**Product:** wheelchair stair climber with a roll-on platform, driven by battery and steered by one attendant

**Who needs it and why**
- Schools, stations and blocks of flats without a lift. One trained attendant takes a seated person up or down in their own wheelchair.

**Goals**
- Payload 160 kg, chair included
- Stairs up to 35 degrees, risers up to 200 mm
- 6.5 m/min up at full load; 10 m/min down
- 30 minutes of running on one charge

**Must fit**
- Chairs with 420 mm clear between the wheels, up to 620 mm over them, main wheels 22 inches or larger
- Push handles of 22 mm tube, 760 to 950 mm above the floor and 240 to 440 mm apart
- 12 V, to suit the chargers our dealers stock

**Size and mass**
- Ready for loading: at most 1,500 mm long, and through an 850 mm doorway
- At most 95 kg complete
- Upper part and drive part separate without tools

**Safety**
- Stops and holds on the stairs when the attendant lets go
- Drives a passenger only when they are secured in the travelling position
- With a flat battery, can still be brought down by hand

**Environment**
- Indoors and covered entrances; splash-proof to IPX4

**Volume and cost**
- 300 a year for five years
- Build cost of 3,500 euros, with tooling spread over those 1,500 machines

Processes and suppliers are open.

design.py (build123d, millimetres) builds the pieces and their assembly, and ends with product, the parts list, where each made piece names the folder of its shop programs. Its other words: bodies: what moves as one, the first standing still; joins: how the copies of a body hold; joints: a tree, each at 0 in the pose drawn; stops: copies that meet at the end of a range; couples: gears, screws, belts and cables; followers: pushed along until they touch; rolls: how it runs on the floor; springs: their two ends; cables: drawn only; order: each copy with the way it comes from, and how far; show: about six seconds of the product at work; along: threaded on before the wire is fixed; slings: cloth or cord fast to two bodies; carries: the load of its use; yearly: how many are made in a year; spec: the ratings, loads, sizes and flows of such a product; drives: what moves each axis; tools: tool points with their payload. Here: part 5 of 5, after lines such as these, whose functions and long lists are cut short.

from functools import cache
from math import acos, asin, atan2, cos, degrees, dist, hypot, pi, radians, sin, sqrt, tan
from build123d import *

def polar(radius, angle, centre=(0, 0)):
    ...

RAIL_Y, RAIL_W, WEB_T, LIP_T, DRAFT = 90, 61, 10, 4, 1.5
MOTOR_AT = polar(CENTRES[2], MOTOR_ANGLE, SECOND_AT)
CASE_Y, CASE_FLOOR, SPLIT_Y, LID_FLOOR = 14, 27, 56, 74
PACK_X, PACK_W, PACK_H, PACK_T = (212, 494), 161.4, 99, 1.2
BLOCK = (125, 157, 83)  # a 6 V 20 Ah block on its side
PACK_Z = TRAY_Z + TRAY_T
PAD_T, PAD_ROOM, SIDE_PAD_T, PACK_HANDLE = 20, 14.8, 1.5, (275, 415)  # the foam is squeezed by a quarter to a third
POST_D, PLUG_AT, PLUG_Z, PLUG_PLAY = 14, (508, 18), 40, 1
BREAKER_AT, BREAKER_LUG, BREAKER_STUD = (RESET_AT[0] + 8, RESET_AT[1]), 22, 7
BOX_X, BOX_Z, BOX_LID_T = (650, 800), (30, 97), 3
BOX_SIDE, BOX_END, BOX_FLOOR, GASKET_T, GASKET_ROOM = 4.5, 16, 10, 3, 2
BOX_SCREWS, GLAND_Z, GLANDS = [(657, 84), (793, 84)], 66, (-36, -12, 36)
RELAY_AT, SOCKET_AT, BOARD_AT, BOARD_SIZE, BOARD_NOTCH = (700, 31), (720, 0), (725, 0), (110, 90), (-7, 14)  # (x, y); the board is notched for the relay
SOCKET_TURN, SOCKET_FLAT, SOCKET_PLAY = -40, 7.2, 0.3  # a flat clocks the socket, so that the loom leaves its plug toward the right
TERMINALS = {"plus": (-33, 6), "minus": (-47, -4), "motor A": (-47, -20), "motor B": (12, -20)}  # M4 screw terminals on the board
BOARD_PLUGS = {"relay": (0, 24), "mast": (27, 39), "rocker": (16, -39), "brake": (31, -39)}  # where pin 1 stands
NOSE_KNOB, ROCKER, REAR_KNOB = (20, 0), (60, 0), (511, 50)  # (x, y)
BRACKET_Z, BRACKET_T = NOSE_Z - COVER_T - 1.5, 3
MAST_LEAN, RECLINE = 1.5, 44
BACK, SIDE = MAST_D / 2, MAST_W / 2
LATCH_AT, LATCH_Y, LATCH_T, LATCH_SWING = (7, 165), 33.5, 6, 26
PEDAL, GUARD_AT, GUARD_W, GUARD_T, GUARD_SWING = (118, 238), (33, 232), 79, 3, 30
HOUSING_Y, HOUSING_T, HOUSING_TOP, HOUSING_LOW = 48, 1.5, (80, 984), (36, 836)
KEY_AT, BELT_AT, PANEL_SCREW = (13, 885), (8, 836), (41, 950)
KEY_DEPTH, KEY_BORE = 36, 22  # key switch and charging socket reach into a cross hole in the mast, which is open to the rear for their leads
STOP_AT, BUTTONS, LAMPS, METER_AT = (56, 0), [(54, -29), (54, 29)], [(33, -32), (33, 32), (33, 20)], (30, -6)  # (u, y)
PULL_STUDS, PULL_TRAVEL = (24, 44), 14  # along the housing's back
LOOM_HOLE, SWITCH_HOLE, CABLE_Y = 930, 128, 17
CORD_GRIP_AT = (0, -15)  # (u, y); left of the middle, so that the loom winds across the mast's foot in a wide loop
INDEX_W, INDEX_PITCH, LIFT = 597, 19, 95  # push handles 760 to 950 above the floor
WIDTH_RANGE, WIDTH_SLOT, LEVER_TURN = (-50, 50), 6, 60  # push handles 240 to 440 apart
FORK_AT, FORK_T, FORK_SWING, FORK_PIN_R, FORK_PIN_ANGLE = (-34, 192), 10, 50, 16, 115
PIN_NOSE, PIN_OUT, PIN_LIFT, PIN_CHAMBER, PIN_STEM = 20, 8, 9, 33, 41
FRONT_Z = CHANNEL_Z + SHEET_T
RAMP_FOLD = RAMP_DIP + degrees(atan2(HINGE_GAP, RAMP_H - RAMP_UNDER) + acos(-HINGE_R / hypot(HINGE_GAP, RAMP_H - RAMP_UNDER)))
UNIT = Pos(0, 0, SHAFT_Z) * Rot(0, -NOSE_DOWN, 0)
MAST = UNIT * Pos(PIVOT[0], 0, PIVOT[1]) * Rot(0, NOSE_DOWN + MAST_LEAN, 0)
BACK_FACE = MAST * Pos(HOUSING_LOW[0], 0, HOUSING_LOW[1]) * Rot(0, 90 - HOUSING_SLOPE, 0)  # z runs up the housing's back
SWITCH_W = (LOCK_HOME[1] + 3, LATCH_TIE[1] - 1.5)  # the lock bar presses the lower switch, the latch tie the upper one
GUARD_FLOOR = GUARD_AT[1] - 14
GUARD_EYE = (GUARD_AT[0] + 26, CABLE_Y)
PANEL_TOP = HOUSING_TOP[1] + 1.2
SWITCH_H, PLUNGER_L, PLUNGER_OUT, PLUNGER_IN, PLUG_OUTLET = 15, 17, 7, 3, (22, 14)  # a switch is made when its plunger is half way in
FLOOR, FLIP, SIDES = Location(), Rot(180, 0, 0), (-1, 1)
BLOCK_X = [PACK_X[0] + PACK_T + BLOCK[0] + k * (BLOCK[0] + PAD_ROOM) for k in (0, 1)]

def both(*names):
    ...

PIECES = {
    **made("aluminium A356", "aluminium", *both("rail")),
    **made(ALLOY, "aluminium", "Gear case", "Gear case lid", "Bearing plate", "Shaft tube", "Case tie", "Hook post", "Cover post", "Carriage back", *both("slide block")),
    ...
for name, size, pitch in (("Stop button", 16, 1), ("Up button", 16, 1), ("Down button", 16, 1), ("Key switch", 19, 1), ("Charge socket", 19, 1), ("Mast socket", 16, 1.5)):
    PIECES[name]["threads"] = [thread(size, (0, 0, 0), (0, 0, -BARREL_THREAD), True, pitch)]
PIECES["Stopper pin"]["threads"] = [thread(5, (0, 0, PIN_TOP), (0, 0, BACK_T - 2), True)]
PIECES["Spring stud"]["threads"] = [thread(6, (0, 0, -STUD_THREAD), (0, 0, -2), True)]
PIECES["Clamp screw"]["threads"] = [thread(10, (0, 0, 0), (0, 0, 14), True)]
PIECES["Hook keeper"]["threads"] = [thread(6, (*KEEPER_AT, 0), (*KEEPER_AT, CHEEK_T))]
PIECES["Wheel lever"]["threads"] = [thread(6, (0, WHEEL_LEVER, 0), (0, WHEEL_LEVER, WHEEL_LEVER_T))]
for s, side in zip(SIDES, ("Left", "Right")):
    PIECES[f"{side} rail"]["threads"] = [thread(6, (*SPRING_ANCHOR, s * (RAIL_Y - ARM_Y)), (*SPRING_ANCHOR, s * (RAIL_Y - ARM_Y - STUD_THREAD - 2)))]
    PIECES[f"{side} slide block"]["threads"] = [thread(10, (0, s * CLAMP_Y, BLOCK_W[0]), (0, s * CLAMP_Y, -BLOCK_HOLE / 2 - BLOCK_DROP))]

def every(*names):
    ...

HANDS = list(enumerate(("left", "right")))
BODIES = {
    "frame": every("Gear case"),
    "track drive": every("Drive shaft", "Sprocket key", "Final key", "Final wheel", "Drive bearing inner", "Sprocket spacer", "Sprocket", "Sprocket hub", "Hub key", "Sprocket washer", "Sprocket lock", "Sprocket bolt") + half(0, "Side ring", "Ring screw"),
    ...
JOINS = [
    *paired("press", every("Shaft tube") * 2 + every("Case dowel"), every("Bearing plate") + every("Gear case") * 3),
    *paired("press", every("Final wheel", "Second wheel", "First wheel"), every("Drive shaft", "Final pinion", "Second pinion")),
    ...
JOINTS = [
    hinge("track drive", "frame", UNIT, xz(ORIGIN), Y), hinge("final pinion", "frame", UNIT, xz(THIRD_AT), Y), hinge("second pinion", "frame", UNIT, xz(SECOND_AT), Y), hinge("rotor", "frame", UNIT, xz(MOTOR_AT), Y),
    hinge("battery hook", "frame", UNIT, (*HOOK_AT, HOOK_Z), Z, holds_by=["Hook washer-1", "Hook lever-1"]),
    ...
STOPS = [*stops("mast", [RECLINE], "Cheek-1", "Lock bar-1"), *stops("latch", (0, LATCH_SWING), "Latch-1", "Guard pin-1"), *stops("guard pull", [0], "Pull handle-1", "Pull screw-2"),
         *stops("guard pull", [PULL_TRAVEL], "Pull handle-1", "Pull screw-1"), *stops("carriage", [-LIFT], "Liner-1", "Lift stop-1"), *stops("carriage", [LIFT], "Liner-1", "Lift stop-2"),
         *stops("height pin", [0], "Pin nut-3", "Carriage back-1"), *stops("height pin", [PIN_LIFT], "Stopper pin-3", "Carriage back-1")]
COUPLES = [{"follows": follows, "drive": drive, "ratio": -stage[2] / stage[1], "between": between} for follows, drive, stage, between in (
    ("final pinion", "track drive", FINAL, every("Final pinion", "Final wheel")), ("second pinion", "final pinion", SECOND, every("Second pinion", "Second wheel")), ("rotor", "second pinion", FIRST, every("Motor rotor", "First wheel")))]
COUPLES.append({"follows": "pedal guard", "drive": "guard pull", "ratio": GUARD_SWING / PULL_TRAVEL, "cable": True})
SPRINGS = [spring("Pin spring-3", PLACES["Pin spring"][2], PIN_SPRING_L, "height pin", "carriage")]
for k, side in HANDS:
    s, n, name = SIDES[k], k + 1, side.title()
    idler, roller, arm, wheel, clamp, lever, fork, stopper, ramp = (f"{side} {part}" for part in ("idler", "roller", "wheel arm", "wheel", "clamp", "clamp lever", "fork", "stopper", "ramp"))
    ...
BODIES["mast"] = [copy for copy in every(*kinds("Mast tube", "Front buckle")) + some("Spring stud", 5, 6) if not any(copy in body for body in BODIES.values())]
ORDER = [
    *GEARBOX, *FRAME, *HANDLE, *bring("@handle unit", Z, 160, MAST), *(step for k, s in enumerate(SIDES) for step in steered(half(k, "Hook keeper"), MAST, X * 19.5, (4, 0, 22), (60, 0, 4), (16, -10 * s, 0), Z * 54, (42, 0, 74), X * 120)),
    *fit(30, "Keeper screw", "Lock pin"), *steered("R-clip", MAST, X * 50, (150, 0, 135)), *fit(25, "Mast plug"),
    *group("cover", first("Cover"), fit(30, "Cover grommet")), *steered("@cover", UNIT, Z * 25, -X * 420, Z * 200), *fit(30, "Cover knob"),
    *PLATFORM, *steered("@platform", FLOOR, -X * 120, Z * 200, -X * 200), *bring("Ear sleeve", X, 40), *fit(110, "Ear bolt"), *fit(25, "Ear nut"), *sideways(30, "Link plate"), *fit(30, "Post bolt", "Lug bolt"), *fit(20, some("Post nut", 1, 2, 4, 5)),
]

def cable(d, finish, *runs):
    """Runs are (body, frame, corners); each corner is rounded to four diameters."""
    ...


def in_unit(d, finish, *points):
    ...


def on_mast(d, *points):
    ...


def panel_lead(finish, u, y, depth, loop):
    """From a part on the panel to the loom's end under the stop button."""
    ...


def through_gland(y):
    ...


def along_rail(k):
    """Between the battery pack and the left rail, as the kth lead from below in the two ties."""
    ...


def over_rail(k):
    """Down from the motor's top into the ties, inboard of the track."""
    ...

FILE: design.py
def on_board(point, z):
    return BOARD_AT[0] + point[0], BOARD_AT[1] + point[1], z


def to_terminal(name, dx, dy, z):
    """From the side onto a ring lug under a terminal's screw."""
    x, y, _ = on_board(TERMINALS[name], z)
    return [(x + dx, y + dy, z), (x, y, BOARD_TOP + 7)]


def to_plug(name, z, dx=0, dy=0):
    x, y = BOARD_PLUGS[name]
    return [on_board((x + dx, y + dy), level) for level in (z, BOARD_TOP)]


def blade(dx, dy, z=0):
    return RELAY_AT[0] + dx, RELAY_AT[1] + dy, BLADE_Z + z


def breaker_stud(s):
    return BREAKER_AT[0] + s * BREAKER_STUD, BREAKER_AT[1], LOFT_Z


SHEATH, PLUS = "black rubber", "red plastic"
GAP_X, LOFT_Z, BLADE_Z = [x + PAD_ROOM / 2 for x in BLOCK_X], PACK_Z + PACK_H - 7, BOX_Z[0] + BOX_FLOOR + 35
LOW_POLE, HIGH_POLE = (PACK_Z + PACK_T + z for z in (20, BLOCK[2] - 20))
PLUG_BACK, MOTOR_BOX = (PACK_X[1] - PACK_T - 1, PLUG_AT[1], PACK_Z + PLUG_Z), (MOTOR_AT[0] + 40, CASE_Y - 77, MOTOR_AT[1] + 12)
BOARD_TOP, OUTLET_Z = BOX_Z[0] + BOX_FLOOR + 9.6, BOX_Z[1] + BOX_LID_T + 3 + PLUG_OUTLET[1]
# Supply rails:
#   Power, 12 V, up to 29 A running and 50 A peak: two 6 V blocks in series, 50 A breaker, pack plug, 6 mm2 leads, board terminals J9 and J10.
#   Control, 12 V, 2 A, from J9 through the board's 5 A fuse, which the 3 A charging current also passes.
#   Key switch, stop button, recline switch and latch switch are in series; any break drops the relay, the bridge and the brake.
# Motor: the board's PWM bridge, terminals J11 and J12; 6 mm2 leads through the left gland, one of them over the power relay's contact.
#   By its shunt the board ramps each start and stop, holds the current to 50 A, and counts the winding's heat: 29 A for 30 min, 34 A for 10 min, 50 A for 20 s.
#   It holds the motor's voltage to 10.5 V, so that the speed stays as the battery's voltage falls.
#   Going down, the bridge charges the battery.
# Brake, 12 V 1 A: board plug J5, twin lead through the middle gland. It is fed through the held button itself and through two transistors,
#   and is let off only once the shunt shows motor current. Over 16.5 V, as when the battery is lost going down, a trip drops brake and relay.
# Without power, a 6 mm hexagon key in the motor's tail winds the machine down against the brake, with 2.4 N m.
# Rocker switch: board plug J4, through the middle gland; it is live only with the mast unplugged. Relay coil: board plug J1.
# Key, stop, up and down buttons, both switches, lamps, gauge and charging socket: board plug J2, by the ten-core loom inside the mast. There is no encoder.
# The loom is spliced to these parts' leads inside the switch housing, and the leads are drawn to one point
CABLES = [
    in_unit(4.4, SHEATH, (GAP_X[0], 60, LOW_POLE + 6), (GAP_X[0], 60, LOW_POLE + 24), (GAP_X[0], -30, LOW_POLE + 24), (GAP_X[0], -40, HIGH_POLE), (GAP_X[0], -54, HIGH_POLE)),
    in_unit(4.4, SHEATH, (GAP_X[0], 60, HIGH_POLE + 6), (GAP_X[0], 60, LOFT_Z), (GAP_X[1], 60, LOFT_Z), (GAP_X[1], 56, PLUG_BACK[2] + 12), (GAP_X[1] - 3, 34, PLUG_BACK[2] - 3), (PLUG_BACK[0], PLUG_AT[1] + 4, PLUG_BACK[2] - 2)),
    in_unit(4.4, PLUS, (GAP_X[0], -60, LOW_POLE + 6), (GAP_X[0], -73, LOW_POLE + 24), (GAP_X[0], -73, LOFT_Z), (breaker_stud(-1)[0], -73, LOFT_Z), breaker_stud(-1)),
    in_unit(4.4, PLUS, breaker_stud(1), (BREAKER_AT[0] + 20, -56, LOFT_Z), (GAP_X[1], -56, LOFT_Z), (GAP_X[1], -52, PLUG_BACK[2] + 12), (GAP_X[1] - 3, 0, PLUG_BACK[2] - 3), (PLUG_BACK[0], PLUG_AT[1] - 4, PLUG_BACK[2] - 2)),
    *(in_unit(4.4, finish, (PLUG_AT[0] + 10, PLUG_AT[1] + dy, PACK_Z + 10), (550, PLUG_AT[1] + dy, PACK_Z + 10), *through_gland(GLANDS[2] + dy), *end)
      for finish, dy, end in ((PLUS, 2.4, [(682, 36, GLAND_Z + 4), *to_terminal("plus", -10, 6, GLAND_Z + 4)]), (SHEATH, -2.4, [(680, 28, GLAND_Z - 2), *to_terminal("minus", 0, 14, GLAND_Z - 4)]))),
    in_unit(4.4, SHEATH, blade(8.6, 0), blade(24, -2), blade(34, -24, -8), *to_terminal("motor B", -6, 12, GLAND_Z + 2)),
    *(in_unit(4.4, SHEATH, (MOTOR_BOX[0] - 6 * k, *MOTOR_BOX[1:]), (MOTOR_BOX[0] - 6 * k, MOTOR_BOX[1] - 4, 38 + 5 * k), *over_rail(k + 1), *through_gland(GLANDS[0] + dy), *end)
      for k, (dy, end) in enumerate(((-2.4, [(680, -36, 84), (674, -10, 86), blade(-26, 0, 9), blade(-8.6, 0)]), (2.4, to_terminal("motor A", 0, -9, GLAND_Z - 3))))),
    in_unit(4.4, SHEATH, (MOTOR_AT[0] + 23, -126, MOTOR_AT[1]), (205, -126, MOTOR_AT[1]), (225, 3.8 - RAIL_Y, MOTOR_AT[1] + 3), *along_rail(0), *through_gland(GLANDS[1] - 2.4), (700, -22, 78), *to_plug("brake", 78)),
    in_unit(4.4, SHEATH, (ROCKER[0] + 6, 0, BRACKET_Z - 15.9), (ROCKER[0] + 10, -4, 20), (96, -16, 22), (112, -30, 53), *over_rail(3), *through_gland(GLANDS[1] + 2.4), (700, -14, 84), *to_plug("rocker", 84)),
    in_unit(5, SHEATH, (*SOCKET_AT, BOX_Z[1] + BOX_LID_T - 12), (*SOCKET_AT, 74), *to_plug("mast", 80)),
    *(in_unit(2.4, finish, blade(dx, dy, 3), blade(dx, dy, top), *to_plug("relay", BLADE_Z + top, 0, 2.5 * k)) for k, (finish, dx, dy, top) in enumerate(((PLUS, 0, -9, 12), (SHEATH, 0, 9, 12)))),
    cable(7, SHEATH, ("frame", UNIT, [*((*polar(-reach, SOCKET_TURN, SOCKET_AT), OUTLET_Z) for reach in (PLUG_OUTLET[0], 37)), (668, 29, OUTLET_Z - 4)]),
          ("mast", MAST, [(13, -3, 8), (*CORD_GRIP_AT, 33), (*CORD_GRIP_AT, 80), (-6, -8, LATCH_AT[1]), (-2, 0, 260), (-2, 0, LOOM_HOLE), (STOP_AT[0], 0, LOOM_HOLE), (STOP_AT[0], 0, PANEL_TOP - 34)])),
    on_mast(3, (BACK + 9, 0, SWITCH_W[0] - 9), (BACK + 9, 0, SWITCH_HOLE), (-4, 0, SWITCH_HOLE), (-6, 12, LATCH_AT[1]), (2, 6, LOOM_HOLE), (STOP_AT[0] - 3, 5.5, LOOM_HOLE), (STOP_AT[0] - 3, 4, PANEL_TOP - 34)),
    on_mast(3, (BACK + 11, 0, SWITCH_W[0] + 9), (BACK + 11, 0, SWITCH_W[1] - 9)),
    *(on_mast(3, (KEY_AT[0], s * (HOUSING_Y - KEY_DEPTH), KEY_AT[1] + 4), (KEY_AT[0] + 4, s * 4, KEY_AT[1] + 3), (36, s * 5, KEY_AT[1] + 3), (58, s * 9, 934), (STOP_AT[0], s * 4, PANEL_TOP - 34)) for s in SIDES),
    *(panel_lead(finish, u + s * 0.9, y, depth, 46 + s) for row, depth in ((BUTTONS, 26), (LAMPS, 10), ([METER_AT], 14)) for u, y in row for s, finish in zip(SIDES, (PLUS, SHEATH))),
    cable(4, SHEATH, ("guard pull", BACK_FACE, [(3.1, 0, PULL_STUDS[0] - PULL_TRAVEL - 8.5), (4, 0, -14)]),
          ("mast", MAST, [(BACK + 4.2, CABLE_Y, 784), (BACK + 4.2, CABLE_Y, 370), (GUARD_EYE[0] - 6, CABLE_Y, 262)]), ("pedal guard", MAST, [(*GUARD_EYE, GUARD_FLOOR + GUARD_T)])),
]


def both_sides(part, value):
    return {f"{side} {part}": value for _, side in HANDS}


SHOW = [
    {"move": {"height pin": PIN_LIFT, **both_sides("clamp lever", LEVER_TURN), **both_sides("stopper", PIN_LIFT)}, "seconds": 0.2},
    {"move": {"carriage": 3 * INDEX_PITCH, **both_sides("clamp", 40), **both_sides("ramp", RAMP_FOLD)}, "seconds": 0.9}, {"move": both_sides("fork", FORK_SWING), "seconds": 0.3},
    {"move": {"height pin": 0, **both_sides("clamp lever", 0), **both_sides("stopper", 0), "guard pull": PULL_TRAVEL}, "seconds": 0.3}, {"move": {"latch": LATCH_SWING}, "seconds": 0.2},
    {"move": {"mast": RECLINE}, "seconds": 1.5}, {"move": {"latch": 0}, "seconds": 0.2}, {"move": {"guard pull": 0}, "seconds": 0.2}, {"move": {"track drive": 360, "roll": 333}, "seconds": 3.1, "steady": True},
]
product = {
    "name": "Tracked wheelchair stair climber with roll-on platform", "yearly": 300, "pieces": PIECES, "bodies": BODIES, "joins": JOINS, "joints": JOINTS, "stops": STOPS, "couples": COUPLES, "springs": SPRINGS,
    "followers": [{"joint": "recline switch", "between": ["Switch plunger-1", "Lock bar-1"], "toward": 1}, {"joint": "latch switch", "between": ["Switch plunger-2", "Latch tie-1"], "toward": 1}],
    "slings": [[belt, "mast", "carriage"] for belt in every(*both("seat belt"))],
    "rolls": {"along": [1, 0, 0], "wheels": [["left wheel", "Tyre-1"], ["right wheel", "Tyre-2"]]},  # under power it runs on its tracks, and the wheels trail
    # 117 degrees a second is 6.5 m/min, climbing; on the way down the load overruns the motor to 10 m/min.
    "drives": [{"joint": "track drive", "by": every("Motor", "Motor rotor"), "rated": 93, "peak": 162, "speed": 117, "brake": True}],
    "tools": [{"on": "Left channel-1", "at": [300, 0, FRONT_Z], "payload_kg": 160}], "carries": [{"on": every(*both("channel")), "newtons": 1600}], "cables": CABLES, "order": ORDER, "show": SHOW,
    "spec": {"grams": 84000, "volts": 12, "watts": 210, "run_hours": 0.5, "ip": 44},  # it is rated IPX4, for splashes only
}
